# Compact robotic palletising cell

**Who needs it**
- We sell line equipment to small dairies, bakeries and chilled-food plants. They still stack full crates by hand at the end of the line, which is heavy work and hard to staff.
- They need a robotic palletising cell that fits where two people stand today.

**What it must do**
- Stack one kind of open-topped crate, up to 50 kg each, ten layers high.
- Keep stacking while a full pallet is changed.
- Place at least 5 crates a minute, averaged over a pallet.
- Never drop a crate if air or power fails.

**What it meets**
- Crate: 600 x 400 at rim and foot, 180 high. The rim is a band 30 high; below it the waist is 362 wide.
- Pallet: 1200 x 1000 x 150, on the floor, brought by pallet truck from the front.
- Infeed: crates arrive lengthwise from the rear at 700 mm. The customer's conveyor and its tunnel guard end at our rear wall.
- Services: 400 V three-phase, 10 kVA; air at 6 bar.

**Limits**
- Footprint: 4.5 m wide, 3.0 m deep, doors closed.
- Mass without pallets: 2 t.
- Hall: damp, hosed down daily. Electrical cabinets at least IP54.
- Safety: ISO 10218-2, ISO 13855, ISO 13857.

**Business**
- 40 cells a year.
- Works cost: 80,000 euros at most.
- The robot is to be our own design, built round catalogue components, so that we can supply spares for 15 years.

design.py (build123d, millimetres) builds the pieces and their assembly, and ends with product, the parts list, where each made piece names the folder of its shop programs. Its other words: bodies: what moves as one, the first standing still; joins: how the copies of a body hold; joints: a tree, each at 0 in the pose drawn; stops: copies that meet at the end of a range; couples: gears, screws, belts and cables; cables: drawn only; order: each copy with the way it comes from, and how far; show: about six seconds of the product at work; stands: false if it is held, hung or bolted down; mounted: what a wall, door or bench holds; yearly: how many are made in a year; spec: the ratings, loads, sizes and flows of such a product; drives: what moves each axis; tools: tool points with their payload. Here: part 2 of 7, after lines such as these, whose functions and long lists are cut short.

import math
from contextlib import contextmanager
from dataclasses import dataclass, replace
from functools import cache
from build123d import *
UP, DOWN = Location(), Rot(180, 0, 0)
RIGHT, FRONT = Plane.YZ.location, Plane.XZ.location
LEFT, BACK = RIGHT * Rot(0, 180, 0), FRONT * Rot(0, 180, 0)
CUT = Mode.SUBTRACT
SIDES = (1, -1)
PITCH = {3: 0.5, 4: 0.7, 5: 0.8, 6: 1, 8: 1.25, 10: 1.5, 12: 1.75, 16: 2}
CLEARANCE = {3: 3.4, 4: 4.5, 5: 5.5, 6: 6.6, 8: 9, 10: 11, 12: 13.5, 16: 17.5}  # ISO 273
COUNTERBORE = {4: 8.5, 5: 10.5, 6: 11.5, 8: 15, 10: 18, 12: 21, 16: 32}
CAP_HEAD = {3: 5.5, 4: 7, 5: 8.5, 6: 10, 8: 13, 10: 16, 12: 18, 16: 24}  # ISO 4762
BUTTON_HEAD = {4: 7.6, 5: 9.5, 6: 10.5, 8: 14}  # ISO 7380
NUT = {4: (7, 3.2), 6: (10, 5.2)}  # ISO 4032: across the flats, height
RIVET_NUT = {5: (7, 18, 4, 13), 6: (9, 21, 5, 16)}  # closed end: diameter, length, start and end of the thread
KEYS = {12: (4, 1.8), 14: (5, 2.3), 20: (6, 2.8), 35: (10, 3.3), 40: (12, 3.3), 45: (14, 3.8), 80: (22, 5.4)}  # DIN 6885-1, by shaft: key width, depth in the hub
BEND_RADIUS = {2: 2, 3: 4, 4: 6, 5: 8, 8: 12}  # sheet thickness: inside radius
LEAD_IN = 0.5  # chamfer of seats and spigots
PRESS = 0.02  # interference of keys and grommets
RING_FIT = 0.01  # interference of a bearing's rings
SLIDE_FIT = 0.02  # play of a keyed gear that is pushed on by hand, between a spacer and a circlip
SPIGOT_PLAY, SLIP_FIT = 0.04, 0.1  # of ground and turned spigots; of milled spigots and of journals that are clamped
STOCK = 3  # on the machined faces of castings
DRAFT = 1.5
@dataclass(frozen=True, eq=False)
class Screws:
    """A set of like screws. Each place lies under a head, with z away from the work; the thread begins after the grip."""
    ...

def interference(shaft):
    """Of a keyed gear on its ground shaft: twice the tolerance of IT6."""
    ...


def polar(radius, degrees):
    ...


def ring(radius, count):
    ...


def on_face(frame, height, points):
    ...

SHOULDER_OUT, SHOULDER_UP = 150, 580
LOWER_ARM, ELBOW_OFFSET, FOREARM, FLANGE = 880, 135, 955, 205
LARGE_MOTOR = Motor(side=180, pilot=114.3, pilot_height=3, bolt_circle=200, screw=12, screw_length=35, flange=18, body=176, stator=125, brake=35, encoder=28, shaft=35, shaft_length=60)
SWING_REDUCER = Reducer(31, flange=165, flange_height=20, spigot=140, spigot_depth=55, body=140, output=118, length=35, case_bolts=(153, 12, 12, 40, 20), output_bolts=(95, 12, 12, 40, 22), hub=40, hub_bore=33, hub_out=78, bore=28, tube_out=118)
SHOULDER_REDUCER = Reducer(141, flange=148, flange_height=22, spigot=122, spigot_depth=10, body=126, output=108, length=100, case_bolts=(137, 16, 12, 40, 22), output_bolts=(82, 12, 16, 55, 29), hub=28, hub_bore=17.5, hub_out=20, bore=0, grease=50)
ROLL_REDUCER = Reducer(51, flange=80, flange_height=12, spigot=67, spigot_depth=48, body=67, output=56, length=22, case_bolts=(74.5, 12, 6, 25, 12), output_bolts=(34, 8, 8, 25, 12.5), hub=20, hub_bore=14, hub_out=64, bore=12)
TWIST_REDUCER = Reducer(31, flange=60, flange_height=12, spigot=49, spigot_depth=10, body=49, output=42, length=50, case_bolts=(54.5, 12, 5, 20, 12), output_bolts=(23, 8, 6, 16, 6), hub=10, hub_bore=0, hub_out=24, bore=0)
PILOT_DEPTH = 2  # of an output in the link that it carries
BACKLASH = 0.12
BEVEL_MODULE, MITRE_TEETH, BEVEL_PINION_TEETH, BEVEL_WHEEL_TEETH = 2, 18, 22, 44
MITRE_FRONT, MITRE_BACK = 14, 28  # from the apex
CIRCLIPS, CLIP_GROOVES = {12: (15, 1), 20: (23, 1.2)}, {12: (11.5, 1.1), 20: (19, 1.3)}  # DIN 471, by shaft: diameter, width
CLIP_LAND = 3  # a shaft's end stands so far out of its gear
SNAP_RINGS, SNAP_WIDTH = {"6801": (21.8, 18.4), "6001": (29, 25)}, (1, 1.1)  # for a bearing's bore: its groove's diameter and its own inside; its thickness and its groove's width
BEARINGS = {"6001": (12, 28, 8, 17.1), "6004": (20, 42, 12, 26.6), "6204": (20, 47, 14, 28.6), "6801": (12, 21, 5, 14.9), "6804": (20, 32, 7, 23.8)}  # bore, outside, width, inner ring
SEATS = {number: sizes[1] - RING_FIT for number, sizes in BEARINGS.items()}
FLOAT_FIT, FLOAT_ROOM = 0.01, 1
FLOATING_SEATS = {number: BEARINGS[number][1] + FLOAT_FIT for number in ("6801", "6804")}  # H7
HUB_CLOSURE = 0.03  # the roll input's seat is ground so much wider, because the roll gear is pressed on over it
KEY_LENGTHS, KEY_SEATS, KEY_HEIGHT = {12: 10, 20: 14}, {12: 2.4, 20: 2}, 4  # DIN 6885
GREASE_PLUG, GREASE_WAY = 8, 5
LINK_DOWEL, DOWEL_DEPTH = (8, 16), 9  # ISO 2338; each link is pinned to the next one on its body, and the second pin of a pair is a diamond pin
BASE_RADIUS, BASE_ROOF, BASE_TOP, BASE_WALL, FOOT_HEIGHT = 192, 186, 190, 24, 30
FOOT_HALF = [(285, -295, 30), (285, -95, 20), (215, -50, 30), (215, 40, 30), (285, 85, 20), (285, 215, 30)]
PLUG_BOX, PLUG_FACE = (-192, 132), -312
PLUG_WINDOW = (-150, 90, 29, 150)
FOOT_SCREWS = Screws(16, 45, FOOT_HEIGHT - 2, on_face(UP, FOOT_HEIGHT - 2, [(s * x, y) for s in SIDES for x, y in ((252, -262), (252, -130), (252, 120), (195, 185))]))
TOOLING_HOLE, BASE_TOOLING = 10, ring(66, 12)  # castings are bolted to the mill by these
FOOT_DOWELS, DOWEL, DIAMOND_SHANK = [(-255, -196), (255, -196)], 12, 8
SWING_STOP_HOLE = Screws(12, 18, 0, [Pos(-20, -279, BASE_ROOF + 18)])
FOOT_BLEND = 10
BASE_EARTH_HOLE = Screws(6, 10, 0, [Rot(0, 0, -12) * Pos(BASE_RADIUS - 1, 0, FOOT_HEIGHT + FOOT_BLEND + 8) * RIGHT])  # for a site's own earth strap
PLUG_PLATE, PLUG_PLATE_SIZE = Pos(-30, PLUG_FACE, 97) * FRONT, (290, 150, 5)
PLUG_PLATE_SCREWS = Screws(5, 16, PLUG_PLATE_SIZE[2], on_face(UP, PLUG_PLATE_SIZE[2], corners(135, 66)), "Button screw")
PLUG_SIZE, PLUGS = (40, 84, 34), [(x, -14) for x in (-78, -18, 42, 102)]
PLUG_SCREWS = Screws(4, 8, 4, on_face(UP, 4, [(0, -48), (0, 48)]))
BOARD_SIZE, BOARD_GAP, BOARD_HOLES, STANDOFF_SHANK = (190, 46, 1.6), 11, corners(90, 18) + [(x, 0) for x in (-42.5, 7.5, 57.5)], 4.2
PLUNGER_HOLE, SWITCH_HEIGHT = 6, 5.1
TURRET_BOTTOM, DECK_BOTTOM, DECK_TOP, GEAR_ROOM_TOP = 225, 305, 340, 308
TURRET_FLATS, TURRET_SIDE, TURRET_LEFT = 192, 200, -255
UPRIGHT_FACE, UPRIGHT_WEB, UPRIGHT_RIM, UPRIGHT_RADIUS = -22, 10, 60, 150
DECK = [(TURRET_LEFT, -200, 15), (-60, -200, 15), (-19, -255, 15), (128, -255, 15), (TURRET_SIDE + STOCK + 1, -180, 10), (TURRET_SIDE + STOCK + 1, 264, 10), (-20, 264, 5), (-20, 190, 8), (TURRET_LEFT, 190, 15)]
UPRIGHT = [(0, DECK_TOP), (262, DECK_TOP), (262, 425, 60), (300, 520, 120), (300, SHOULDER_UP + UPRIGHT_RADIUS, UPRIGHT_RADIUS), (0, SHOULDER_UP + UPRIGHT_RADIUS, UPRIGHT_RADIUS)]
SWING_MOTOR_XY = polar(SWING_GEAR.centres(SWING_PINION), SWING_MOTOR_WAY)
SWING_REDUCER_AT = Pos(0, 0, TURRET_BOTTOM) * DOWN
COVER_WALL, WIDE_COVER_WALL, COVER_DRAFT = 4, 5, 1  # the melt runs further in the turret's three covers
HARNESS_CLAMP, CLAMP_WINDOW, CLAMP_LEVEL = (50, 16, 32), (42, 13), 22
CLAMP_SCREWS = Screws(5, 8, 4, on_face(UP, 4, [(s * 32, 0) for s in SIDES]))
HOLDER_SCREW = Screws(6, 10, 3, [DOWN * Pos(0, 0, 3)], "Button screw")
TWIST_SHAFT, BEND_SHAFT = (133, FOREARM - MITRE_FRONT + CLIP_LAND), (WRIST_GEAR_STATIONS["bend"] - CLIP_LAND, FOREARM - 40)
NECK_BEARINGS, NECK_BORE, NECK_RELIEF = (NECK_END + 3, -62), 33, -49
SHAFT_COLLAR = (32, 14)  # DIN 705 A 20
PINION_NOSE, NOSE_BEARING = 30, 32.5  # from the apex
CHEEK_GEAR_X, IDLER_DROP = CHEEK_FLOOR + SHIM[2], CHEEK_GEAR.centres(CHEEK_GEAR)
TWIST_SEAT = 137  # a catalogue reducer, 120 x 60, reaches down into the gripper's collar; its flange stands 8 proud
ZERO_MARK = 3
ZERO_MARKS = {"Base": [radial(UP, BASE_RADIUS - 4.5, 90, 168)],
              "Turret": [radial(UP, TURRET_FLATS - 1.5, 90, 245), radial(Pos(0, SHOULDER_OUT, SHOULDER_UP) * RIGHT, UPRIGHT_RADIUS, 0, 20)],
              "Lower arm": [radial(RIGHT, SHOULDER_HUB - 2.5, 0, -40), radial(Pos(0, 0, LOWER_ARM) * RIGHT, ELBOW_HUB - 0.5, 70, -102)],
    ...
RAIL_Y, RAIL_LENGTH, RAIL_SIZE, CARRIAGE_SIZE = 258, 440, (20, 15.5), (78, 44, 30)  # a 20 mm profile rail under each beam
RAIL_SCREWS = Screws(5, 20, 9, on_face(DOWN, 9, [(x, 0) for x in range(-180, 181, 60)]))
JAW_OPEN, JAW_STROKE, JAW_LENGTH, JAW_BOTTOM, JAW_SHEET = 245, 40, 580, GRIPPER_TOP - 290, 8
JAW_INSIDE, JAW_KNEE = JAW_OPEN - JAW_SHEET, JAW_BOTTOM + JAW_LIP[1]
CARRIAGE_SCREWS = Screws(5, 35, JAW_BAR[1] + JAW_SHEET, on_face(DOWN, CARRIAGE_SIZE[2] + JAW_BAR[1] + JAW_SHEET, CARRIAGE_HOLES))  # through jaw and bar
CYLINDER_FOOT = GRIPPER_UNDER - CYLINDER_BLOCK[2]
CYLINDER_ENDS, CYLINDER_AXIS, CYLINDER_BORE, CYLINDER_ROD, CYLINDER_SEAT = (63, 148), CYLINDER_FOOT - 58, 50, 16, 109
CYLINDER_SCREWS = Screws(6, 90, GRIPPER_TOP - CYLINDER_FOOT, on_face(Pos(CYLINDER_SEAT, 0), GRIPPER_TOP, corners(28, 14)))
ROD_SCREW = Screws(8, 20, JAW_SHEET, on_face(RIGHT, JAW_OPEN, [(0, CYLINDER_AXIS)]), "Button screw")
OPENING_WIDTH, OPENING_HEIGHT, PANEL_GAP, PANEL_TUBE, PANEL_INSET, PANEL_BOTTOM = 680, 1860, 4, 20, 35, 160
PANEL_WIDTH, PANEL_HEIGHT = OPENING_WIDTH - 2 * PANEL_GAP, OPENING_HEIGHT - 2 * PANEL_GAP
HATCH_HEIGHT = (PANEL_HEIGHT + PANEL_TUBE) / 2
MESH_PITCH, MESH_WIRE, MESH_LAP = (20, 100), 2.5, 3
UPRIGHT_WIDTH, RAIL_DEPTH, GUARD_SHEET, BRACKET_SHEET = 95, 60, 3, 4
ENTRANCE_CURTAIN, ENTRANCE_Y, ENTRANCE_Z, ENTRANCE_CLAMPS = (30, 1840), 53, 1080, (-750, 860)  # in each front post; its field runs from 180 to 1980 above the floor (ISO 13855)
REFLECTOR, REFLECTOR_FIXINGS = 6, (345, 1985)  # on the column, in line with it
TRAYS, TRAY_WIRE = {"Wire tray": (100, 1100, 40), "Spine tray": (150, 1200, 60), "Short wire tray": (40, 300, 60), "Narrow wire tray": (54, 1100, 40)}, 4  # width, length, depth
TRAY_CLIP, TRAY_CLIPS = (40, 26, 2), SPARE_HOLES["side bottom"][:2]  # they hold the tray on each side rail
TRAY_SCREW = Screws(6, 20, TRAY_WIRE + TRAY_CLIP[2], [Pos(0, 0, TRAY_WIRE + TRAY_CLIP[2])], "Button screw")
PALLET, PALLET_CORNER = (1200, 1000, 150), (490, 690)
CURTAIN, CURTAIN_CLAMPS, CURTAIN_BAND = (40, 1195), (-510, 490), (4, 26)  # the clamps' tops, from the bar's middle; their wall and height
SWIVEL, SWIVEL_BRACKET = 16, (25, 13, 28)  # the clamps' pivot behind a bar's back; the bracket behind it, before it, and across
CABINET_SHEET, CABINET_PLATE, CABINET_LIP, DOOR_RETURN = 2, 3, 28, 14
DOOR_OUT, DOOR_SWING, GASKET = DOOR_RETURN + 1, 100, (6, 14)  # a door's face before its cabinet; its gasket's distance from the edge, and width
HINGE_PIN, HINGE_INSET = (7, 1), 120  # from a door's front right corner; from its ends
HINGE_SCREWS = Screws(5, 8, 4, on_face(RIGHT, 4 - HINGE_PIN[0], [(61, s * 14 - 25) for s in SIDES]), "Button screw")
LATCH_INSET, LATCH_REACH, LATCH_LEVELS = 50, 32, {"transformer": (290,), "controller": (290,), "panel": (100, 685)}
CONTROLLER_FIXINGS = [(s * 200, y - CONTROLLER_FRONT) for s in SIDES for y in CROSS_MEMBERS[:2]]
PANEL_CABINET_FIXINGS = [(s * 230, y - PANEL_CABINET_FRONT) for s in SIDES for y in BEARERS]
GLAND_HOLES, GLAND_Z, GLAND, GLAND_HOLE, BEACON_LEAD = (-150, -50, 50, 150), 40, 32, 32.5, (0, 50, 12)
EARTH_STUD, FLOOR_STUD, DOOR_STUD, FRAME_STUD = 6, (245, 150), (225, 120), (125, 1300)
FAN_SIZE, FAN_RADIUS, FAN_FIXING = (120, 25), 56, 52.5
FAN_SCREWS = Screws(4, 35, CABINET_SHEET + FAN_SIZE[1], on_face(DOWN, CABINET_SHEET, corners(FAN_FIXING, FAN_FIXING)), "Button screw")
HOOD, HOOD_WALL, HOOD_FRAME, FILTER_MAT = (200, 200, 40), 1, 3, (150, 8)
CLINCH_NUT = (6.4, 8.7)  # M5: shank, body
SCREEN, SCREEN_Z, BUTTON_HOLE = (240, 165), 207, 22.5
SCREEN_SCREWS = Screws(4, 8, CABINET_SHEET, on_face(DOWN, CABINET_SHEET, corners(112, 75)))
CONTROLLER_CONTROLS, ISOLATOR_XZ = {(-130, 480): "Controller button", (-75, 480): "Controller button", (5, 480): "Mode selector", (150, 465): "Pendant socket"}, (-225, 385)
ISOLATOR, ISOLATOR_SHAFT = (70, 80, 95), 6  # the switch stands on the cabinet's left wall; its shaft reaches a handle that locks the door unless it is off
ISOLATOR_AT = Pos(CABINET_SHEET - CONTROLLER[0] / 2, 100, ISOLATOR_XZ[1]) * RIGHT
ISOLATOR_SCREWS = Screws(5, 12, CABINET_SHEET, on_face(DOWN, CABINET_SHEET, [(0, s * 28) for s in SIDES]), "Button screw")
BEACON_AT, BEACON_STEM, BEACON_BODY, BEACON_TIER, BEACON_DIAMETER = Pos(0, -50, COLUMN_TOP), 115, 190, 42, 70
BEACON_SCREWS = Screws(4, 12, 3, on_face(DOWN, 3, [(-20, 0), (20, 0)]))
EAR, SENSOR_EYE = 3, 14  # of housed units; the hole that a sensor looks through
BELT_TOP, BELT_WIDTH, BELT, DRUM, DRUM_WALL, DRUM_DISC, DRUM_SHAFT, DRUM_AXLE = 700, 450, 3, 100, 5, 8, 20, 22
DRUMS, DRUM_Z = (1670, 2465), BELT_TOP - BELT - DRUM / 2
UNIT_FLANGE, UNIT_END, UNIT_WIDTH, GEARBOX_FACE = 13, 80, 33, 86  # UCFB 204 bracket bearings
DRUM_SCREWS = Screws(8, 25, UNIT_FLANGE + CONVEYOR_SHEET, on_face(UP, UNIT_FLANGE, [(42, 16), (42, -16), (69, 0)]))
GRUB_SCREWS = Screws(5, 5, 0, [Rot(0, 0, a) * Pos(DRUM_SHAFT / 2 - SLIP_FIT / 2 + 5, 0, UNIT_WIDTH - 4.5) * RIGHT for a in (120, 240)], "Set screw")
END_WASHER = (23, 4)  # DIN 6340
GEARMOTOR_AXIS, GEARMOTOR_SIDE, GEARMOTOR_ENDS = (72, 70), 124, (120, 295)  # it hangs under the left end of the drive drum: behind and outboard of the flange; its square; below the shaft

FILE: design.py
# ================================================================ features that many pieces share


def outline(points):
    """A face with corners (x, y), or (x, y, radius) where they are rounded."""
    spots, marks = [Vector(*p[:2]) for p in points], []
    for k, (point, here) in enumerate(zip(points, spots)):
        if len(point) == 2:
            marks.append((here, here, None))
            continue
        back, ahead = (spots[k - 1] - here).normalized(), (spots[(k + 1) % len(spots)] - here).normalized()
        half = math.radians(back.get_angle(ahead)) / 2
        reach, crown = point[2] / math.tan(half), point[2] / math.sin(half) - point[2]
        marks.append((here + back * reach, here + ahead * reach, here + (back + ahead).normalized() * crown))
    edges = []
    for (start, end, crown), following in zip(marks, marks[1:] + marks[:1]):
        if crown is not None:
            edges.append(Edge.make_three_point_arc(start, crown, end))
        if (following[0] - end).length > 1e-6:
            edges.append(Edge.make_line(end, following[0]))
    return Face(Wire(edges))


def rectangle(x0, x1, y0, y1, *radius):
    return [(x0, y0, *radius), (x1, y0, *radius), (x1, y1, *radius), (x0, y1, *radius)]


def centred(width, height, *radius):
    return rectangle(-width / 2, width / 2, -height / 2, height / 2, *radius)


def octagon(flat, *radius):
    return [(x, y, *radius) for x, y in ring(flat / math.cos(math.pi / 8), 8)]


def mirrored(half):
    """The whole outline from its right half."""
    return half + [(-p[0], *p[1:]) for p in reversed(half)]


def inset(points, wall):
    """The outline of a hollow, for corners that run counter-clockwise."""
    spots, out = [Vector(*p[:2]) for p in points], []
    for k, (point, here) in enumerate(zip(points, spots)):
        a, b = (here - spots[k - 1]).normalized(), (spots[(k + 1) % len(spots)] - here).normalized()
        shift = Vector(-a.Y - b.Y, a.X + b.X) * (wall / (1 + a.dot(b)))
        out.append((here.X + shift.X, here.Y + shift.Y, *(max(r - math.copysign(1, a.cross(b).Z) * wall, 1) for r in point[2:])))
    return out


def slab(points, z0, z1, at=UP, mode=Mode.ADD, draft=0, edge=0):
    """An outline extruded from z0 to z1; it narrows toward z1 by the draft, and its edge there is rounded."""
    start = Pos(0, 0, z0) * outline(points)
    if draft:
        end = Pos(0, 0, z1) * outline(inset(points, abs(z1 - z0) * math.tan(math.radians(draft))))
        solid = Solid.make_loft([start.outer_wire(), end.outer_wire()], ruled=True)
    else:
        solid = Solid.extrude(start, (0, 0, z1 - z0))
    if edge:
        solid = solid.fillet(edge, [e for e in solid.edges() if abs(e.center().Z - z1) < 1e-3])
    add([place * solid for place in several(at)], mode=mode)


def several(at):
    return at if isinstance(at, list) else [at]


def block(x0, x1, y0, y1, z0, z1, at=UP, mode=Mode.ADD):
    with Locations(*several(at)), Locations(((x0 + x1) / 2, (y0 + y1) / 2, (z0 + z1) / 2)):
        Box(abs(x1 - x0), abs(y1 - y0), abs(z1 - z0), mode=mode)


def rod(diameter, z0, z1, at=UP, mode=Mode.ADD):
    with Locations(*several(at)), Locations((0, 0, (z0 + z1) / 2)):
        Cylinder(diameter / 2, abs(z1 - z0), mode=mode)


def hole(diameter, z0, z1, at=UP):
    rod(diameter, z0, z1, at, CUT)


def turned(profile, at=UP, mode=Mode.ADD):
    """A profile of (radius, z) revolved about z."""
    solid = revolve(Plane.XZ * outline(profile), Axis.Z, mode=Mode.PRIVATE)
    add([place * solid for place in several(at)], mode=mode)


def ovals(rows):
    """A smooth loft along z through ellipses: z, half width, half thickness."""
    add(Solid.make_loft([Wire([Edge.make_ellipse(width, half, Plane.XY.offset(z), a, a + 180) for a in (0, 180)]) for z, width, half in rows]))


def seat(diameter, depth, at):
    """A bore with a lead-in, sunk into the face z = 0."""
    r = diameter / 2
    turned([(0, -depth), (r, -depth), (r, -LEAD_IN), (r + LEAD_IN, 0), (r + LEAD_IN, 0.01), (0, 0.01)], at, CUT)


def clearance_holes(screws, sunk=0):
    hole(CLEARANCE[screws.size], -screws.grip - 0.01, 0, screws.places)
    if sunk:
        hole(COUNTERBORE[screws.size], 0, sunk, screws.places)


def thread_end(screws):
    return screws.length + math.ceil(1.5 * PITCH[screws.size])


def tapped_holes(screws, depth=0):
    hole(screws.size, -screws.grip - depth if depth else -thread_end(screws), -screws.grip, screws.places)


def rivet_holes(screws, wall):
    hole(RIVET_NUT[screws.size][0], -screws.grip - wall, -screws.grip, screws.places)


def cover_bosses(screws, height):
    """Takes a cover's eight-sided screw bosses out of its hollow; each narrows toward its foot."""
    flat = COUNTERBORE[screws.size] / 2 + COVER_WALL + height * math.tan(math.radians(COVER_DRAFT))
    slab(octagon(flat), height, -screws.grip, screws.places, CUT, draft=COVER_DRAFT)


def fold(line, thickness, z0, z1, at=UP):
    """Folded sheet. The line is one face of its section, and the metal lies to its left; a third number is a rolled radius."""
    spots = [Vector(*p[:2]) for p in line]
    ways = [(b - a).normalized() for a, b in zip(spots, spots[1:])]
    near, far = [], []
    for k, (point, here) in enumerate(zip(line, spots)):
        a, b = ways[max(k - 1, 0)], ways[min(k, len(ways) - 1)]
        other = here + Vector(-a.Y - b.Y, a.X + b.X) * (thickness / (1 + a.dot(b)))
        inner = point[2] if len(point) > 2 else BEND_RADIUS[thickness]
        radii = ((), ()) if k in (0, len(ways)) else ((inner + thickness,), (inner,)) if a.cross(b).Z > 0 else ((inner,), (inner + thickness,))
        near.append((here.X, here.Y, *radii[0]))
        far.append((other.X, other.Y, *radii[1]))
    slab(near + far[::-1], z0, z1, at)


def channel(width, depth, thickness, z0, z1, at=UP):
    """A folded channel with its back on y = 0, open toward +y."""
    fold([(-width / 2, depth), (-width / 2, 0), (width / 2, 0), (width / 2, depth)], thickness, z0, z1, at)


def box_tube(width, height, wall, z0, z1):
    slab(centred(width, height, 1.5 * wall), z0, z1)
    slab(centred(width - 2 * wall, height - 2 * wall, 0.5 * wall), z0, z1, mode=CUT)


def keyway(bore, z0, z1, at=UP):
    width, depth = KEYS[bore]
    block(0, bore / 2 + depth, -width / 2, width / 2, z0, z1, at, CUT)


def fitted_key(shaft, z0, z1):
    """The key of a bought shaft."""
    width, depth = KEYS[shaft]
    block(shaft / 2 - 2, shaft / 2 + depth - 0.2, -width / 2, width / 2, z0, z1)


def key_place(shaft, z):
    """The floor of the key's seat, on the shaft's +x side."""
    return Pos(shaft / 2 - KEY_SEATS[shaft], 0, z) * RIGHT


def key_outline(shaft):
    return centred(KEYS[shaft][0], KEY_LENGTHS[shaft], KEYS[shaft][0] / 2)


def key_seats(shaft, stations):
    slab(key_outline(shaft), 0, KEY_HEIGHT, [key_place(shaft, z) for z in stations], CUT)


def clip_groove(face, way, shaft=12):
    """For the circlip of a gear that ends at face; the groove lies that way from it."""
    root, width = CLIP_GROOVES[shaft]
    turned(rectangle(root / 2, shaft, *sorted((face, face + way * width))), mode=CUT)


def snap_groove(number, face, way):
    """For the snap ring of a bearing that ends at face; the groove lies that way from it."""
    hole(SNAP_RINGS[number][0], face, face + way * SNAP_WIDTH[1])


def lobed(upper, lower, distance):
    """Two circles, about the origin and so far along y, and the tangents between them."""
    lean = (upper - lower) / distance
    return mirrored([((upper - lean * y) / math.sqrt(1 - lean**2), y, r) for y, r in ((-upper, upper - 0.01), (distance + lower, lower - 0.01))])


def dowel_holes(places, depth=DOWEL_DEPTH):
    hole(LINK_DOWEL[0], -depth, 0, places)


def zero_marks(name):
    hole(ZERO_MARK, -ZERO_MARK, ZERO_MARK, ZERO_MARKS[name])


def half_tooth(module, teeth, radius, backlash):
    """Half the angle of a 20 degree involute tooth at a radius."""
    pressure, pitch_radius = math.radians(20), module * teeth / 2
    angle = math.acos(min(pitch_radius * math.cos(pressure) / radius, 1))
    return math.degrees((math.pi * module / 2 - backlash) / (2 * pitch_radius) + math.tan(pressure) - pressure - math.tan(angle) + angle)


def spur_gear(gear):
    """Teeth, bore and keyway; a tooth and the keyway lie on +x."""
    pitch_radius, step = gear.module * gear.teeth / 2, 360 / gear.teeth
    root, tip = pitch_radius - 1.25 * gear.module, pitch_radius + gear.module
    foot = max(pitch_radius * math.cos(math.radians(20)), root)

    def spot(radius, tooth, side):
        return polar(radius, tooth * step + side * half_tooth(gear.module, gear.teeth, radius, BACKLASH))

    edges = []
    for k in range(gear.teeth):
        for side in SIDES:
            edges.append(Edge.make_three_point_arc(*(spot(r, k, side) for r in (foot, (foot + tip) / 2, tip))))
            if foot > root:
                edges.append(Edge.make_line(spot(root, k, side), spot(foot, k, side)))
        edges.append(Edge.make_three_point_arc(spot(tip, k, -1), polar(tip, k * step), spot(tip, k, 1)))
        edges.append(Edge.make_three_point_arc(spot(root, k, 1), polar(root, (k + 0.5) * step), spot(root, k + 1, -1)))
    extrude(Face(Wire(edges)), gear.width, dir=(0, 0, 1))
    turned(gear_bore(gear) + [(0, gear.width), (0, 0)], mode=CUT)
    keyway(gear.bore, 0, gear.width)


def gear_bore(gear):
    r = gear.ground_bore / 2
    return [(r + LEAD_IN, 0), (r, LEAD_IN), (r, gear.width - LEAD_IN), (r + LEAD_IN, gear.width)]


def bevel_gear(teeth, mate, face, back):
    """A straight bevel gear with its apex at the origin and a tooth on +x; back is its profile from the teeth's heel round to their toe."""
    cone, pitch_radius = math.atan2(teeth, mate), BEVEL_MODULE * teeth / 2
    distance, virtual = pitch_radius / math.sin(cone), pitch_radius / math.cos(cone)
    along, outward = Vector(math.sin(cone), 0, math.cos(cone)), Vector(math.cos(cone), 0, -math.sin(cone))
    toe, root = 1 - face / distance, along * distance - outward * (1.25 * BEVEL_MODULE)
    heel_root, toe_root = root + along * 0.3, root * toe - along * 0.3
    turned([(toe_root.X, toe_root.Z), (heel_root.X, heel_root.Z), *back])
    radii = [virtual + BEVEL_MODULE * h for h in (-1.5, -0.7, 0, 0.5, 1)]
    flank = [polar(r, half_tooth(BEVEL_MODULE, teeth / math.cos(cone), r, 1.5 * BACKLASH)) for r in radii]
    heel = [along * distance + outward * (x - virtual) + Vector(0, y, 0) for x, y in flank + [(x, -y) for x, y in flank[::-1]]]
    tooth = Solid.make_loft([Wire.make_polygon(heel), Wire.make_polygon([p * toe for p in heel])], ruled=True)
    with PolarLocations(0, teeth):
        add(tooth)


# ================================================================ bought parts


@cache
def make_screw(size, length):
    """ISO 4762."""
    with BuildPart() as part:
        r, head = size / 2, CAP_HEAD[size] / 2
        turned([(0, -length), (r - 0.4, -length), (r, 0.4 - length), (r, 0), (head, 0), (head, 0.9 * size), (head - 0.1 * size, size), (0, size)])
        slab([polar(0.46 * size, 60 * k) for k in range(6)], 0.45 * size, size, mode=CUT)
    return part.part


@cache
def make_button_screw(size, length):
    """ISO 7380."""
    with BuildPart() as part:
        r, head = size / 2, BUTTON_HEAD[size] / 2
        turned([(0, -length), (r - 0.4, -length), (r, 0.4 - length), (r, 0), (head, 0), (head, 0.1 * size), (0.78 * head, 0.36 * size), (0.42 * head, 0.55 * size), (0, 0.55 * size)])
        slab([polar(0.33 * size, 60 * k) for k in range(6)], 0.15 * size, size, mode=CUT)
    return part.part


@cache
def make_flange_screw(length):
    """ISO 7380-2 M6."""
    with BuildPart() as part:
        add(make_button_screw(6, length))
        turned(rectangle(3, 6.8, 0, 1.2))
    return part.part


@cache
def make_set_screw(size, length):
    """ISO 4026."""
    with BuildPart() as part:
        r = size / 2
        turned([(0, -length), (r - 0.6, -length), (r, 0.6 - length), (r, 0), (0, 0)])
        slab([polar(0.29 * size, 60 * k) for k in range(6)], -0.4 * length, 0, mode=CUT)
    return part.part


def hex_nut(flats, height, size):
    slab([polar(flats / math.sqrt(3), 60 * k) for k in range(6)], 0, height)
    hole(size, 0, height)


@cache
def make_nut(size):
    with BuildPart() as part:
        hex_nut(*NUT[size], size)
    return part.part


@cache
def make_rivet_nut(size):
    """Its thin head and the bulge that setting raises behind the wall are left out"""
    with BuildPart() as part:
        diameter, length, start, end = RIVET_NUT[size]
        rod(diameter, -length, 0)
        hole(size, -end, 0)
        hole(size + 0.6, -start, 0)
    return part.part


@cache
def make_end_washer():
    with BuildPart() as part:
        rod(END_WASHER[0], 0, END_WASHER[1])
        hole(8.4, 0, END_WASHER[1])
    return part.part


@cache
def make_circlip(shaft):
    with BuildPart() as part:
        outside, thickness = CIRCLIPS[shaft]
        rod(outside, 0, thickness)
        hole(CLIP_GROOVES[shaft][0], 0, thickness)
        block(-outside, 0, -0.8, 0.8, 0, thickness, mode=CUT)
    return part.part


@cache
def make_snap_ring(number):
    with BuildPart() as part:
        outside, inside = SNAP_RINGS[number]
        rod(outside, 0, SNAP_WIDTH[0])
        hole(inside, 0, SNAP_WIDTH[0])
        block(-outside, 0, -3, 3, 0, SNAP_WIDTH[0], mode=CUT)
    return part.part


@cache
def make_washer(bore, outside, thickness):
    with BuildPart() as part:
        rod(outside, 0, thickness)
        hole(bore, 0, thickness)
    return part.part


@cache
def make_shaft_seal(shaft, outside, width):
    """Its lip looks to +z."""
    with BuildPart() as part:
        lip, rim = shaft / 2, outside / 2 + PRESS
        turned([(lip + 1, 0), (rim, 0), (rim, width), (rim - 1.5, width), (rim - 1.5, 2), (lip + 2, 2), (lip + 2, width - 1), (lip, width - 1), (lip, width - 3)])
    return part.part


COLLAR_SCREW = Screws(6, 6, 0, [Pos(SHAFT_COLLAR[0] / 2, 0, SHAFT_COLLAR[1] / 2) * RIGHT], "Set screw")


@cache
def make_shaft_collar():
    with BuildPart() as part:
        rod(SHAFT_COLLAR[0], 0, SHAFT_COLLAR[1])
        hole(20.04, 0, SHAFT_COLLAR[1])
        tapped_holes(COLLAR_SCREW)
    return part.part


@cache
def make_earth_stud():
    with BuildPart() as part:
        rod(EARTH_STUD, 0, 15)
    return part.part


LUG_BARREL = Pos(0, 24, 3.5)


@cache
def make_earth_lug():
    with BuildPart() as part:
        slab(rectangle(-6, 6, -6, 16, 5.9), 0, 1)
        rod(6.6, -12, 0, LUG_BARREL * BACK)
        hole(EARTH_STUD + 0.4, 0, 1)
    return part.part


@cache
def make_release_plunger():
    """z = 0 is the plug plate's outer face; its pin ends just above the switch."""
    with BuildPart() as part:
        r, inner = PLUNGER_HOLE / 2 + PRESS, -PLUG_PLATE_SIZE[2]
        turned([(0, inner - BOARD_GAP + SWITCH_HEIGHT + 0.3), (1.5, inner - BOARD_GAP + SWITCH_HEIGHT + 0.3), (1.5, inner), (r, inner), (r, 0), (5, 0), (5, 3, 2), (0, 3)])
    return part.part


@cache
def make_gland():
    """Its insert, which is chosen for the cables and grips them, is left out"""
    with BuildPart() as part:
        rod(GLAND, -10, 0)
        hex_nut(38, 6, 25)
        turned([(0, 6), (17, 6), (17, 22, 3), (0, 22)])
        hole(25, -10, 22)
    return part.part


@cache
def make_gland_nut():
    with BuildPart() as part:
        hex_nut(38, 6, GLAND)
    return part.part


@cache
def make_blind_grommet(diameter):
    with BuildPart() as part:
        rod(diameter + 6, 0, 2)
        rod(diameter + 2 * PRESS, -CABINET_PLATE, 0)
    return part.part


@cache
def make_dowel(diameter, length):
    with BuildPart() as part:
        r, lead = diameter / 2, diameter / 10
        turned([(0, 0), (r - lead, 0), (r, lead), (r, length - lead), (r - lead, length), (0, length)])
    return part.part


@cache
def make_diamond_dowel():
    """Its shank is pressed in; its head is relieved along x, so that it only sets the turn about the round dowel."""
    with BuildPart() as part:
        diameter, length = LINK_DOWEL
        shank, head, lead = (diameter + PRESS) / 2, (diameter - SPIGOT_PLAY) / 2, diameter / 10
        turned([(0, 0), (shank - lead, 0), (shank, lead), (shank, length / 2), (head, length / 2), (head, length - lead), (head - lead, length), (0, length)])
        slab([(1.3, diameter / 2), (diameter / 2 - 0.7, 0), (1.3, -diameter / 2), (diameter, -diameter / 2), (diameter, diameter / 2)], length / 2, length, [UP, Rot(0, 0, 180)], CUT)
    return part.part


@cache
def make_diamond_pin():
    """Its head is relieved along x, so that it only sets the turn about the round dowel; its shank is pressed in up to the head's shoulder."""
    with BuildPart() as part:
        shank, head = (DIAMOND_SHANK + PRESS) / 2, DOWEL / 2
        turned([(0, 2), (shank - LEAD_IN, 2), (shank, 4), (shank, 20), (head, 20), (head, 36), (head - 1, 40), (0, 40)])
        slab([(2, DOWEL / 2), (DOWEL / 2 - 1, 0), (2, -DOWEL / 2), (DOWEL, -DOWEL / 2), (DOWEL, DOWEL / 2)], 22, 40, [UP, Rot(0, 0, 180)], CUT)
    return part.part


@cache
def make_key(shaft):
    with BuildPart() as part:
        slab(inset(key_outline(shaft), -PRESS / 2), 0, KEY_HEIGHT)
    return part.part


@cache
def make_standoff():
    with BuildPart() as part:
        rod(STANDOFF_SHANK, 0, BOARD_GAP + PLUG_PLATE_SIZE[2])
        hole(3, 0, BOARD_GAP + PLUG_PLATE_SIZE[2])
    return part.part


@cache
def make_clinch_nut():
    with BuildPart() as part:
        rod(CLINCH_NUT[0], -0.9, 0)
        rod(CLINCH_NUT[1], 0, 2)
        hole(5, -0.9, 2)
    return part.part


@cache
def make_inner_ring(number):
    with BuildPart() as part:
        bore, _, width, shoulder = BEARINGS[number]
        rod(shoulder, 0, width)
        rod(shoulder + 1.2, 0.3 * width, 0.7 * width)  # the row of balls
        hole(bore - RING_FIT, 0, width)
    return part.part


@cache
def make_outer_ring(number):
    with BuildPart() as part:
        _, outside, width, shoulder = BEARINGS[number]
        inside = shoulder / 2 + 0.05
        turned([(inside, 0.3), (outside / 2 - 1.5, 0.3), (outside / 2 - 1.5, 0), (outside / 2, 0), (outside / 2, width), (outside / 2 - 1.5, width), (outside / 2 - 1.5, width - 0.3), (inside, width - 0.3)])
        hole(shoulder + 1.3, 0.3 * width - 0.03, 0.7 * width + 0.03)
    return part.part


@cache
def make_motor_stator(motor):
    with BuildPart() as part:
        slab(centred(motor.side, motor.side, motor.side / 6), -motor.flange, 0)
        rod(motor.pilot - SPIGOT_PLAY, 0, motor.pilot_height)
        rod(motor.body, -motor.stator, -motor.flange)
        hole(motor.body / 2 + 1, 10 - motor.stator, -motor.flange)
        hole(motor.shaft + 0.1, -motor.stator, motor.pilot_height)
        clearance_holes(motor.screws)
    return part.part


@cache
def make_motor_rotor(motor, gear_end):
    """The key lies under the gear, which is drawn on by the shaft's tapped centre hole, so that no force goes through the bearings.
    The drawing sleeve stops on the shaft's end, and so sets the gear's depth."""
    with BuildPart() as part:
        rod(motor.shaft, 10 - motor.length, motor.shaft_length)
        hole(motor.screw, motor.shaft_length - 2.5 * motor.screw, motor.shaft_length)
        rod(motor.body / 2, 11 - motor.stator, -motor.flange - 1)
        fitted_key(motor.shaft, gear_end, motor.shaft_length)
    return part.part


@cache
def make_motor_brake(motor):
    with BuildPart() as part:
        rod(0.82 * motor.body, -motor.stator - motor.brake, -motor.stator)
        hole(motor.shaft + 1, -motor.stator - motor.brake, -motor.stator)
    return part.part


@cache
def make_motor_encoder(motor):
    """The encoder's cap, with the sockets for power and feedback on +x."""
    with BuildPart() as part:
        top = motor.encoder - motor.length
        rod(0.6 * motor.body, -motor.length, top)
        block(0, 0.3 * motor.body + 13, -17, 17, -motor.length, top)
        hole(motor.shaft + 1, 9 - motor.length, top)
    return part.part


@cache
def make_reducer_case(unit):
    with BuildPart() as part:
        bore, end = unit.output + 0.5, unit.length - 3
        rod(2 * unit.spigot - SPIGOT_PLAY, -unit.spigot_depth, 0)
        rod(2 * unit.flange, 0, unit.flange_height)
        rod(2 * unit.body, 0, end)
        hole(2 * bore, -unit.spigot_depth, end)
        clearance_holes(unit.case_screws, sunk=unit.flange_height - unit.case_screws.grip)
    return part.part


@cache
def make_reducer_output(unit):
    """The carrier with its crankshafts and discs, as one"""
    with BuildPart() as part:
        rod(2 * unit.output - SPIGOT_PLAY, 1 - unit.spigot_depth, unit.length)
        for z, width in zip(unit.stations, (unit.bearing_width, unit.bearing_width, 4)):
            turned(rectangle(0.88 * unit.output, unit.output + 1, z - 0.05, z + width + 0.05), mode=CUT)
        hole(2 * unit.hub + 0.1, -unit.spigot_depth, unit.length - 10)
        hole(2 * unit.hub + 8.2, unit.length - 18.1, unit.length - 10.4)
        if unit.tube_out:
            rod(2 * unit.bore + 4, -unit.tube_out, unit.length)
        if unit.bore:
            hole(2 * unit.bore, -unit.tube_out, unit.length)
        if unit.grease:
            hole(GREASE_WAY, -unit.length - unit.spigot_depth, 0, unit.grease_ways)
        tapped_holes(unit.output_screws)
    return part.part


@cache
def make_reducer_bearing(unit):
    with BuildPart() as part:
        turned(rectangle(0.88 * unit.output + 0.05, unit.output + 0.5, 0, unit.bearing_width))
    return part.part


@cache
def make_reducer_seal(unit):
    with BuildPart() as part:
        turned(rectangle(0.88 * unit.output + 0.05, unit.output + 0.5, 0, 4))
    return part.part


def reducer_input(unit):
    rod(2 * unit.hub, -unit.hub_out, unit.length - 10.5)
    rod(2 * unit.hub + 8, unit.length - 18, unit.length - 10.5)  # the centre gear
    hole(2 * unit.hub_bore, -unit.hub_out, unit.length)


@cache
def make_geared_input(unit, gear_width):
    with BuildPart() as part:
        reducer_input(unit)
        fitted_key(round(2 * unit.hub), -unit.hub_out, gear_width - unit.hub_out)
        if unit is ROLL_REDUCER:
            hole(FLOATING_SEATS["6804"] + HUB_CLOSURE, -unit.hub_out, 2 + BEARINGS["6804"][2] + FLOAT_ROOM - unit.hub_out)
    return part.part


@cache
def make_shoulder_input():
    with BuildPart() as part:
        reducer_input(SHOULDER_REDUCER)
        keyway(LARGE_MOTOR.shaft, -SHOULDER_REDUCER.hub_out, LARGE_MOTOR.shaft_length)
    return part.part


@cache
def make_twist_input():
    with BuildPart() as part:
        unit = TWIST_REDUCER
        rod(2 * unit.hub, IDLER_DROP + MITRE_BACK - TWIST_SEAT, unit.length - 10.5)
        rod(2 * unit.hub + 8, unit.length - 18, unit.length - 10.5)
        rod(12, -unit.hub_out - CLIP_LAND, 0)
        clip_groove(-unit.hub_out, -1)
        fitted_key(12, 2 - unit.hub_out, 2 + KEY_LENGTHS[12] - unit.hub_out)
    return part.part


@cache
def make_mitre_gear():
    with BuildPart() as part:
        bore = (12 + SLIDE_FIT) / 2
        bevel_gear(MITRE_TEETH, MITRE_TEETH, 8, [(14, 22.5), (10.5, 22.5), (10.5, MITRE_BACK - 1), (8.5, MITRE_BACK - 1), (8.5, MITRE_BACK), (bore, MITRE_BACK), (bore, MITRE_FRONT), (10, MITRE_FRONT)])
        keyway(12, 0, MITRE_BACK)
    return part.part

@cache
def make_bevel_pinion():
    """With a socket for the bend shaft, and in its nose a seat and a snap ring's groove for the twist shaft's bearing."""
    with BuildPart() as part:
        end, socket, bore, nose = -NECK_BEARINGS[1] - BEARINGS["6804"][2], FOREARM - BEND_SHAFT[1], (20 - interference(20)) / 2, SEATS["6801"] / 2
        shoulder = NOSE_BEARING + BEARINGS["6801"][2]
        bevel_gear(BEVEL_PINION_TEETH, BEVEL_WHEEL_TEETH, 12, [(18, 47), (15, 47), (15, end - 1), (12.5, end - 1), (12.5, end), (bore, end), (bore, socket), (9.5, socket), (9.5, shoulder), (nose, shoulder),
                                                               (nose, PINION_NOSE), (13, PINION_NOSE), (13, PINION_NOSE + 3.5)])
        snap_groove("6801", NOSE_BEARING, -1)
        keyway(20, socket, end)
    return part.part


@cache
def make_bevel_wheel():
    with BuildPart() as part:
        bore = (20 - interference(20)) / 2
        bevel_gear(BEVEL_WHEEL_TEETH, BEVEL_PINION_TEETH, 12, [(41, 28.5), (16, 30), (16, 33), (bore, 33), (bore, 22), (29.5, 22)])
        keyway(20, 0, 33)
    return part.part


def device_screws(size, length=12):
    return Screws(5, length, EAR, on_face(UP, EAR, [(0, s * (size[1] / 2 + 7)) for s in SIDES]), "Button screw")


@cache
def make_device(size):
    """A housed unit with a recessed terminal field."""
    with BuildPart() as part:
        width, height, depth = size
        slab(centred(width, height, 3), 0, depth)
        slab(centred(14, height + 28, 3), 0, EAR)
        slab(centred(0.6 * width, 0.6 * height, 2), depth - 2, depth, mode=CUT)
        clearance_holes(device_screws(size))
    return part.part


@cache
def make_harness_clamp():
    """A split block with a rubber insert, which grips the four trunks side by side."""
    with BuildPart() as part:
        width, length, height = HARNESS_CLAMP
        slab(centred(width, length, 2), 0, height)
        slab(centred(width + 26, length, 4), 0, CLAMP_SCREWS.grip)
        slab(centred(*CLAMP_WINDOW, 4), -length, length, Pos(0, 0, CLAMP_LEVEL) * FRONT, CUT)
        clearance_holes(CLAMP_SCREWS)
    return part.part


@cache
def make_hose_holder():
    with BuildPart() as part:
        rod(12, 0, 10)
        rod(38, -12, 12, Pos(0, 0, 27) * FRONT)
        hole(24, -12, 12, Pos(0, 0, 27) * FRONT)
        tapped_holes(HOLDER_SCREW)
    return part.part


@cache
def make_stop_mushroom():
    with BuildPart() as part:
        turned([(0, -2), (12, -2), (12, 14), (20, 14), (20, 22), (14, 28), (0, 30)])
    return part.part


@cache
def make_plug():
    """A rectangular industrial connector, its hood locked on its bulkhead housing."""
    with BuildPart() as part:
        width, height, depth = PLUG_SIZE
        slab(centred(width, height, 5), 0, depth, edge=3)
        slab(centred(16, height + 22, 3), 0, PLUG_SCREWS.grip)
        block(-width / 2 - 3, width / 2 + 3, -height / 2 + 8, height / 2 - 8, 8, 14)
        clearance_holes(PLUG_SCREWS)
    return part.part


def panel_control(*head):
    """For a 22 mm hole: z = 0 is the panel's face."""
    turned([(0, -34), (9, -34), (9, -16), (11, -16), (11, 0), (14.5, 0), *head])


@cache
def make_button():
    with BuildPart() as part:
        panel_control((14.5, 9), (12, 12), (0, 12))
    return part.part


@cache
def make_stop_button():
    """A 30 mm mushroom, which latches when it is struck and is turned to release it."""
    with BuildPart() as part:
        panel_control((14.5, 5), (10, 5), (10, 11), (15, 11), (15, 17), (11, 20), (0, 21))
    return part.part


@cache
def make_mode_selector():
    with BuildPart() as part:
        panel_control((14.5, 9), (12, 12), (0, 12))
        slab(rectangle(-11, 11, 8, 34, 5), -1.5, 1.5, RIGHT)  # its key
    return part.part


@cache
def make_pendant_socket():
    """With the bridging plug that closes the stop circuit while no pendant is in use."""
    with BuildPart() as part:
        panel_control((14.5, 6), (16, 6), (16, 20), (12, 22), (12, 32, 3), (0, 32))
    return part.part


@cache
def make_isolator():
    """z = 0 is the cabinet's wall, and its shaft points to -x."""
    with BuildPart() as part:
        width, height, depth = ISOLATOR
        slab(centred(width, height, 3), 0, depth)
        slab(centred(ISOLATOR_SHAFT, ISOLATOR_SHAFT), 0, ISOLATOR_AT.position.Y - 1, Pos(0, 0, ISOLATOR_XZ[0] - ISOLATOR_AT.position.X) * LEFT)
        tapped_holes(ISOLATOR_SCREWS)
    return part.part


@cache
def make_isolator_handle():
    """Its fork takes the switch's shaft as the door shuts."""
    with BuildPart() as part:
        rod(22, -DOOR_OUT - 9, 0)
        block(-12, ISOLATOR_SHAFT / 2 + 1, -ISOLATOR_SHAFT / 2 - 0.2, ISOLATOR_SHAFT / 2 + 0.2, -DOOR_OUT - 9, -DOOR_OUT, mode=CUT)
        slab(centred(66, 86, 6), 0, 8)
        rod(50, 8, 16)
        slab(centred(14, 66, 5), 16, 36)
    return part.part


@cache
def make_hinge_leaf():
    """The half with the pin, which is the z axis; its heel stops the door."""
    with BuildPart() as part:
        x, y = HINGE_PIN
        rod(12, -50, 0)
        block(-4, 4, 0, DOOR_OUT + y + 14, -50, 0)
        block(-x, HINGE_SCREWS.grip - x, DOOR_OUT + y + 4, 72, -50, 0)
        block(-22, 0, -6, y, -50, 0, Rot(0, 0, DOOR_SWING))
        rod(6, 0, 30)
        rod(9, 30, 32)
        clearance_holes(HINGE_SCREWS)
    return part.part


@cache
def make_hinge_knuckle():
    with BuildPart() as part:
        x, y = HINGE_PIN
        rod(12, 0, 29.9)
        block(-x, -2, y + 2, y + DOOR_RETURN - 1, 0, 29.9)
        hole(6.1, 0, 30)
    return part.part


LATCH_BACK = -DOOR_OUT - CABINET_SHEET


@cache
def make_latch_body():
    """z = 0 is the door's face. It goes in from behind."""
    with BuildPart() as part:
        turned([(6.05, LATCH_BACK + 0.1), (14, LATCH_BACK + 0.1), (14, -CABINET_SHEET), (11, -CABINET_SHEET), (11, 6), (8.05, 6), (8.05, 3), (6.05, 3)])
        for stop in (Pos(-9, 9), Pos(9, -9) * Rot(0, 0, 180)):
            block(-4, 0, 0, 3, LATCH_BACK - 3, LATCH_BACK + 1, stop)
    return part.part


@cache
def make_latch_cam():
    """Its tongue lies behind the cabinet's lip, and draws the door onto its gasket."""
    with BuildPart() as part:
        turned([(0, LATCH_BACK - 3), (8.9, LATCH_BACK - 3), (8.9, LATCH_BACK), (6, LATCH_BACK), (6, 3), (8, 3), (8, 6), (0, 6)])
        slab([(0, -9), (0, 9), (-LATCH_REACH, 9, 5), (-LATCH_REACH, -9, 5)], LATCH_BACK - 3, LATCH_BACK)
        block(-1, 1, -6, 6, 4, 6, mode=CUT)
    return part.part


@cache
def make_latch_bezel():
    with BuildPart() as part:
        turned([(11, 0), (17, 0), (17, 3), (14, 6), (11, 6)])
    return part.part


@cache
def make_door_gasket(size):
    """In the door's frame, as it is squeezed."""
    with BuildPart() as part:
        (width, _, height), (edge, band) = size, GASKET
        rim = rectangle(edge - width / 2, width / 2 - edge, edge, height - edge, band + 2)
        slab(rim, CABINET_SHEET - DOOR_OUT, 0)
        slab(inset(rim, band), CABINET_SHEET - DOOR_OUT, 0, mode=CUT)
    return part.part


@cache
def make_button_nut():
    with BuildPart() as part:
        hex_nut(28, 6, 22)
    return part.part


@cache
def make_touchscreen():
    with BuildPart() as part:
        slab(centred(*SCREEN, 5), 0, 10)
        slab(centred(SCREEN[0] - 32, SCREEN[1] - 32, 3), -34, 0)
        slab(centred(154, 92, 1), 9, 10, mode=CUT)
        tapped_holes(SCREEN_SCREWS)
    return part.part


@cache
def make_screen_glass():
    with BuildPart() as part:
        slab(centred(154, 92, 1), 9, 10)
    return part.part


@cache
def make_beacon_foot():
    with BuildPart() as part:
        r = BEACON_DIAMETER / 2
        turned([(0, 0), (29, 0), (29, 14), (16, 26), (11, 26), (11, BEACON_STEM - 15), (r - 8, BEACON_STEM), (r, BEACON_STEM + 8), (r, BEACON_BODY), (0, BEACON_BODY)])
        tapped_holes(BEACON_SCREWS)
    return part.part


@cache
def make_beacon_tier():
    with BuildPart() as part:
        rod(BEACON_DIAMETER, 0, BEACON_TIER)
    return part.part


@cache
def make_beacon_cap():
    with BuildPart() as part:
        turned([(0, 0), (BEACON_DIAMETER / 2, 0), (BEACON_DIAMETER / 2, 12, 4), (0, 12)])
    return part.part


def swivel_screws(bar, levels=(0,)):
    """A bar is aimed by turning it about these, before they are tightened."""
    return Screws(6, 16, BRACKET_SHEET, [Pos(0, -bar[0] / 2 - SWIVEL, z + BRACKET_SHEET) for z in levels], "Button screw")


def curtain_window(bar, mode=Mode.ADD):
    side, length = bar
    block(6 - side / 2, side / 2 - 6, side / 2 - 1, side / 2, 20 - length / 2, length / 2 - 20, mode=mode)


@cache
def make_light_curtain(bar):
    """It looks along +y."""
    with BuildPart() as part:
        side, length = bar
        slab(centred(side, side, 5), -length / 2, length / 2)
        slab(centred(side - 8, side - 8, 8), length / 2, length / 2 + 14, edge=4)  # end cap
        curtain_window(bar, CUT)
    return part.part


@cache
def make_curtain_window(bar):
    with BuildPart() as part:
        curtain_window(bar)
    return part.part


@cache
def make_curtain_clamp(bar):
    """It grips the bar's back and sides; its top is z = 0."""
    with BuildPart() as part:
        half, (wall, height) = bar[0] / 2, CURTAIN_BAND
        slab(rectangle(-half - wall, half + wall, -half - wall, half - 5, 3), -height, 0)
        slab(rectangle(-10, 10, -half - SWIVEL - 10, -half, 3), -height, 0)
        slab(centred(2 * half, 2 * half, 5), -height, 0, mode=CUT)
        tapped_holes(swivel_screws(bar))
    return part.part


REFLECTOR_SCREWS = Screws(6, 20, REFLECTOR, on_face(RIGHT, REFLECTOR, [(0, z) for z in REFLECTOR_FIXINGS]), "Button screw")


@cache
def make_curtain_reflector():
    with BuildPart() as part:
        side, length = ENTRANCE_CURTAIN
        block(0, REFLECTOR, -side / 2, side / 2, ENTRANCE_Z - length / 2, ENTRANCE_Z + length / 2)
        clearance_holes(REFLECTOR_SCREWS)
    return part.part


@cache
def make_grommet(diameter, length=CABINET_PLATE):
    """Pushed into a hole of that diameter, from +z."""
    with BuildPart() as part:
        rod(diameter + 6, 0, 2)
        rod(diameter + 2 * PRESS, -length, 0)
        hole(diameter - 3, -length, 2)
    return part.part


@cache
def make_fan():
    with BuildPart() as part:
        side, depth = FAN_SIZE
        slab(centred(side, side, 6), 0, depth)
        turned(rectangle(24, FAN_RADIUS, 0, depth), mode=CUT)
        block(-FAN_RADIUS - 1, FAN_RADIUS + 1, -2, 2, depth - 4, depth, [Rot(0, 0, 45), Rot(0, 0, -45)])
        clearance_holes(FAN_SCREWS)
    return part.part


@cache
def make_filter_hood():
    """Its frame lies on the cabinet with a foamed-on gasket, and holds the mat; its mouth looks to -x."""
    with BuildPart() as part:
        height, width, depth = HOOD
        slab(centred(height, width, 3), 0, depth)
        slab(centred(14, width + 28, 3), 0, EAR)
        block(-height, height / 2 - HOOD_WALL, HOOD_WALL - width / 2, width / 2 - HOOD_WALL, HOOD_FRAME, depth - HOOD_WALL, mode=CUT)
        slab(centred(FILTER_MAT[0] - 20, FILTER_MAT[0] - 20, 6), 0, HOOD_FRAME, mode=CUT)
        clearance_holes(device_screws(HOOD))
    return part.part


@cache
def make_filter_mat():
    with BuildPart() as part:
        side, thickness = FILTER_MAT
        slab(centred(side, side), HOOD_FRAME, HOOD_FRAME + thickness)
    return part.part


def floor_screws(fixings, grip, length):
    return Screws(6, length, grip, on_face(UP, grip, fixings))


TRANSFORMER_SCREWS = floor_screws(CONTROLLER_FIXINGS, CABINET_PLATE + 5, 20)
CONTROLLER_SCREWS, PANEL_CABINET_SCREWS = (floor_screws(fixings, CABINET_PLATE, 16) for fixings in (CONTROLLER_FIXINGS, PANEL_CABINET_FIXINGS))


@cache
def make_transformer():
    """Three limbs on two foot rails, in the cabinet's coordinates."""
    with BuildPart() as part:
        middle = sum(y for _, y in CONTROLLER_FIXINGS) / 4
        for s in SIDES:
            block(s * 150, s * 215, middle - 220, middle + 220, CABINET_PLATE, CABINET_PLATE + 5)
        block(-180, 180, middle - 35, middle + 35, CABINET_PLATE + 5, 300)
        slab(centred(104, 130, 25), 70, 240, [Pos(x, middle) for x in (-125, 0, 125)])
        clearance_holes(TRANSFORMER_SCREWS)
    return part.part


def mesh(height):
    width, height = PANEL_WIDTH - 2 * (PANEL_TUBE - MESH_LAP), height - 2 * (PANEL_TUBE - MESH_LAP)
    columns, rows = int(width // MESH_PITCH[0]), int(height // MESH_PITCH[1])
    window = Wire.make_rect(MESH_PITCH[0] - MESH_WIRE, MESH_PITCH[1] - MESH_WIRE)
    # The wires are drawn square and in one plane
    extrude(Face(Wire.make_rect(width, height), [place * window for place in GridLocations(*MESH_PITCH, columns, rows).local_locations]), MESH_WIRE, dir=(0, 0, 1), clean=False)


@cache
def make_panel_mesh():
    with BuildPart() as part:
        mesh(PANEL_HEIGHT)
    return part.part


@cache
def make_hatch_mesh():
    with BuildPart() as part:
        mesh(HATCH_HEIGHT)
    return part.part


@cache
def make_tray_clip():
    """It spans the tray's two back wires, and its dimple stands on the rail."""
    with BuildPart() as part:
        length, width, thickness = TRAY_CLIP
        slab(centred(length, width, 4), TRAY_WIRE, TRAY_WIRE + thickness)
        rod(14, 0, TRAY_WIRE)
        clearance_holes(TRAY_SCREW)
    return part.part


@cache
def make_wire_tray(width, length, depth):
    """A wire basket along y with its back on z = 0."""
    with BuildPart() as part:
        for x, z in ((-0.18 * width, 0), (0.18 * width, 0), *((s * (width - TRAY_WIRE) / 2, z) for s in SIDES for z in (depth / 2 - TRAY_WIRE, depth - TRAY_WIRE))):
            block(x - TRAY_WIRE / 2, x + TRAY_WIRE / 2, -length / 2, length / 2, z, z + TRAY_WIRE)
        hoop = mirrored([(width / 2 - TRAY_WIRE, TRAY_WIRE), (width / 2 - TRAY_WIRE, depth), (width / 2, depth), (width / 2, 0)])
        count = length // 100
        slab(hoop, -TRAY_WIRE / 2, TRAY_WIRE / 2, [Pos(0, 100 * k - 50 * count) * FRONT for k in range(count + 1)])
    return part.part


@cache
def make_pallet():
    """1200 x 1000, with nine blocks and a full perimeter base."""
    with BuildPart() as part:
        length, width, height = PALLET
        lanes_x, lanes_y = (0, (length - 150) / 2, length - 150), (0, (width - 100) / 2, width - 100)
        block(0, 150, 0, width, 0, 18, [Pos(x, 0) for x in lanes_x])
        block(0, length, 0, 100, 0, 18, [Pos(0, y) for y in lanes_y[::2]])
        block(0, 150, 0, 100, 18, height - 38, [Pos(x, y) for x in lanes_x for y in lanes_y])
        block(0, length, 0, 100, height - 38, height - 19, [Pos(0, y) for y in lanes_y])
        block(0, 130.6, 0, width, height - 19, height, [Pos(k * (length - 130.6) / 8, 0) for k in range(9)])
    return part.part


@cache
def make_guide_rail():
    with BuildPart() as part:
        width, height = RAIL_SIZE
        block(-RAIL_LENGTH / 2, RAIL_LENGTH / 2, -width / 2, width / 2, -height, 0)
        block(-RAIL_LENGTH / 2, RAIL_LENGTH / 2, -1.5, 1.5, -9, -5, [Pos(0, s * width / 2) for s in SIDES], CUT)
        clearance_holes(RAIL_SCREWS, sunk=height - RAIL_SCREWS.grip)
    return part.part


@cache
def make_carriage():
    with BuildPart() as part:
        length, width, height = CARRIAGE_SIZE
        block(-length / 2, length / 2, -width / 2, width / 2, -height, -4)
        block(-length / 2, length / 2, -RAIL_SIZE[0] / 2 - 0.03, RAIL_SIZE[0] / 2 + 0.03, -RAIL_SIZE[1] - 0.05, 0, mode=CUT)
        block(-length / 2, length / 2, -1.4, 1.4, -8.97, -5.03, [Pos(0, s * RAIL_SIZE[0] / 2) for s in SIDES])
        tapped_holes(CARRIAGE_SCREWS)
    return part.part


PISTON_AXIS, PISTON = Pos(0, 0, CYLINDER_AXIS) * RIGHT, 15
PISTON_OUT = CYLINDER_ENDS[1] - 13


@cache
def make_cylinder_barrel():
    with BuildPart() as part:
        half = CYLINDER_BORE / 2 + 7.5
        slab(rectangle(-half, half, -half, CYLINDER_FOOT - CYLINDER_AXIS, 4), *CYLINDER_ENDS, PISTON_AXIS)
        hole(CYLINDER_BORE, PISTON_OUT - PISTON - JAW_STROKE, PISTON_OUT, PISTON_AXIS)
        hole(CYLINDER_ROD + 0.1, PISTON_OUT, CYLINDER_ENDS[1], PISTON_AXIS)
        tapped_holes(CYLINDER_SCREWS)
    return part.part


@cache
def make_cylinder_rod():
    with BuildPart() as part:
        rod(CYLINDER_BORE - 0.1, PISTON_OUT - PISTON, PISTON_OUT, PISTON_AXIS)
        rod(CYLINDER_ROD, PISTON_OUT, JAW_INSIDE, PISTON_AXIS)
        tapped_holes(ROD_SCREW)
    return part.part


def drum_flange():
    slab([(-31, 31, 29), (-31, -31, 29), (52, -27, 10), (UNIT_END, -11, 8), (UNIT_END, 11, 8), (52, 27, 10)], 0, UNIT_FLANGE)
    clearance_holes(DRUM_SCREWS)


@cache
def make_bearing_housing():
    with BuildPart() as part:
        drum_flange()
        rod(56, 0, 24)
        hole(30.1, 0, 24)
    return part.part


@cache
def make_bearing_insert():
    with BuildPart() as part:
        rod(30, 1, UNIT_WIDTH)
        hole(DRUM_SHAFT, 1, UNIT_WIDTH)
        hole(GRUB_SCREWS.size, -thread_end(GRUB_SCREWS), 1, GRUB_SCREWS.places)
    return part.part


@cache
def make_gearmotor_case():
    with BuildPart() as part:
        drum_flange()
        rod(56, 0, 18)
        (back, out), (top, bottom) = GEARMOTOR_AXIS, GEARMOTOR_ENDS
        slab([(-48, -48, 30), (34, -48, 12), (34, 40, 6), (back + 48, 40, 12), (back + 48, top), (-48, top, 30)], 18, GEARBOX_FACE - 6, edge=4)
        rod(54, GEARBOX_FACE - 6, GEARBOX_FACE)
        slab(centred(GEARMOTOR_SIDE, GEARMOTOR_SIDE, 18), top, bottom, Pos(back, 0, out) * BACK, edge=8)
        slab(centred(84, 90, 6), 0, GEARMOTOR_SIDE / 2 + 45, Pos(back, bottom - 70, out) * LEFT, edge=3)  # terminal box
        hole(30.1, 0, GEARBOX_FACE)
    return part.part


@cache
def make_gearmotor_output():
    with BuildPart() as part:
        rod(30, 1, GEARBOX_FACE)
        hole(DRUM_SHAFT, 1, GEARBOX_FACE)
        keyway(DRUM_SHAFT, 1, GEARBOX_FACE)
    return part.part


@cache
def make_belt():
    with BuildPart() as part:
        r = DRUM / 2 + BELT
        path = rectangle(DRUMS[0] - r, DRUMS[1] + r, DRUM_Z - r, DRUM_Z + r, r)
        slab(path, -BELT_WIDTH / 2, BELT_WIDTH / 2, RIGHT)
        slab(inset(path, BELT), -BELT_WIDTH / 2, BELT_WIDTH / 2, RIGHT, CUT)
    return part.part


# ================================================================ the arm's castings: each has its blank with stock, and the room that its core leaves


@cache
def base_blank():
    with BuildPart() as part:
        slab(mirrored(FOOT_HALF), -STOCK, FOOT_HEIGHT, draft=2 * DRAFT, edge=5)
        turned([(0, 0), (BASE_RADIUS + FOOT_BLEND, 0), (BASE_RADIUS + FOOT_BLEND, FOOT_HEIGHT), (BASE_RADIUS - 1, FOOT_HEIGHT, FOOT_BLEND), (BASE_RADIUS - 5, BASE_ROOF, 10), (134, BASE_ROOF), (130, BASE_TOP + PILOT_DEPTH + STOCK), (0, BASE_TOP + PILOT_DEPTH + STOCK)])
        slab(rectangle(*PLUG_BOX, PLUG_FACE - 5.5, -60, 14), -STOCK, BASE_ROOF - 2, draft=1, edge=8)
        slab(rectangle(-40, 0, -296, -262, 5), BASE_ROOF - 10, BASE_ROOF + 18, draft=4 * DRAFT, edge=3)  # seat for a stop of axis 1, where a cell asks for one
    return part.part


@cache
def base_room():
    with BuildPart() as part:
        roof = BASE_TOP - SWING_REDUCER.output_screws.grip - 2
        turned([(0, -40), (BASE_RADIUS - BASE_WALL, -40), (BASE_RADIUS - BASE_WALL - 5, roof, 12), (0, roof)])
        slab(rectangle(PLUG_BOX[0] + BASE_WALL, PLUG_BOX[1] - BASE_WALL, PLUG_FACE + 18, -80, 12), -40, roof + 4, draft=DRAFT, edge=8)
        slab(rectangle(*PLUG_WINDOW, 10), -PLUG_FACE - 30, -PLUG_FACE + 20, FRONT)
        rod(76, 100, BASE_TOP + 30)
    return part.part


BASE_JOINT_SCREWS = SWING_REDUCER.output_screws.on(SWING_REDUCER_AT)


@cache
def make_base():
    with BuildPart() as part:
        add(base_blank())
        add(base_room(), mode=CUT)
        block(-400, 400, -400, 400, -10, 0, mode=CUT)
        block(-400, 400, -400, PLUG_FACE, 0, BASE_TOP, mode=CUT)
        hole(300, BASE_TOP + PILOT_DEPTH, BASE_TOP + 10)
        seat(2 * SWING_REDUCER.output, PILOT_DEPTH, Pos(0, 0, BASE_TOP + PILOT_DEPTH))
        clearance_holes(FOOT_SCREWS, sunk=3)
        clearance_holes(BASE_JOINT_SCREWS, sunk=3)
        hole(DOWEL, 0, FOOT_HEIGHT, on_face(UP, 0, FOOT_DOWELS))
        hole(TOOLING_HOLE, 100, BASE_TOP, on_face(UP, 0, BASE_TOOLING))
        tapped_holes(PLUG_PLATE_SCREWS.on(PLUG_PLATE))
        tapped_holes(SWING_STOP_HOLE)
        tapped_holes(BASE_EARTH_HOLE)
        zero_marks("Base")
    return part.part


SHOULDER_AXIS = Pos(0, SHOULDER_OUT, SHOULDER_UP) * RIGHT


@cache
def turret_blank():
    with BuildPart() as part:
        corner = TURRET_FLATS / math.cos(math.pi / 8)
        slab([(*p, 25) for p in ring(corner, 8)], DECK_BOTTOM, TURRET_BOTTOM - STOCK, draft=DRAFT, edge=6)
        slab(rectangle(-200, -70, -196, -150, 8), DECK_BOTTOM, 240, draft=2 * DRAFT, edge=4)  # seat for the dog of such a stop
        slab(DECK, DECK_BOTTOM, DECK_TOP, draft=DRAFT)
        slab(centred(184, 184, 30), DECK_TOP - 1, DECK_TOP + 3 + STOCK, Pos(*SWING_MOTOR_XY), draft=4 * DRAFT)
        slab(UPRIGHT, UPRIGHT_FACE + STOCK, UPRIGHT_RIM, RIGHT)
        turned([(0, UPRIGHT_FACE - STOCK), (UPRIGHT_RADIUS - 1.5, UPRIGHT_FACE - STOCK), (UPRIGHT_RADIUS - 1, 0), (0, 0)], SHOULDER_AXIS)
    return part.part
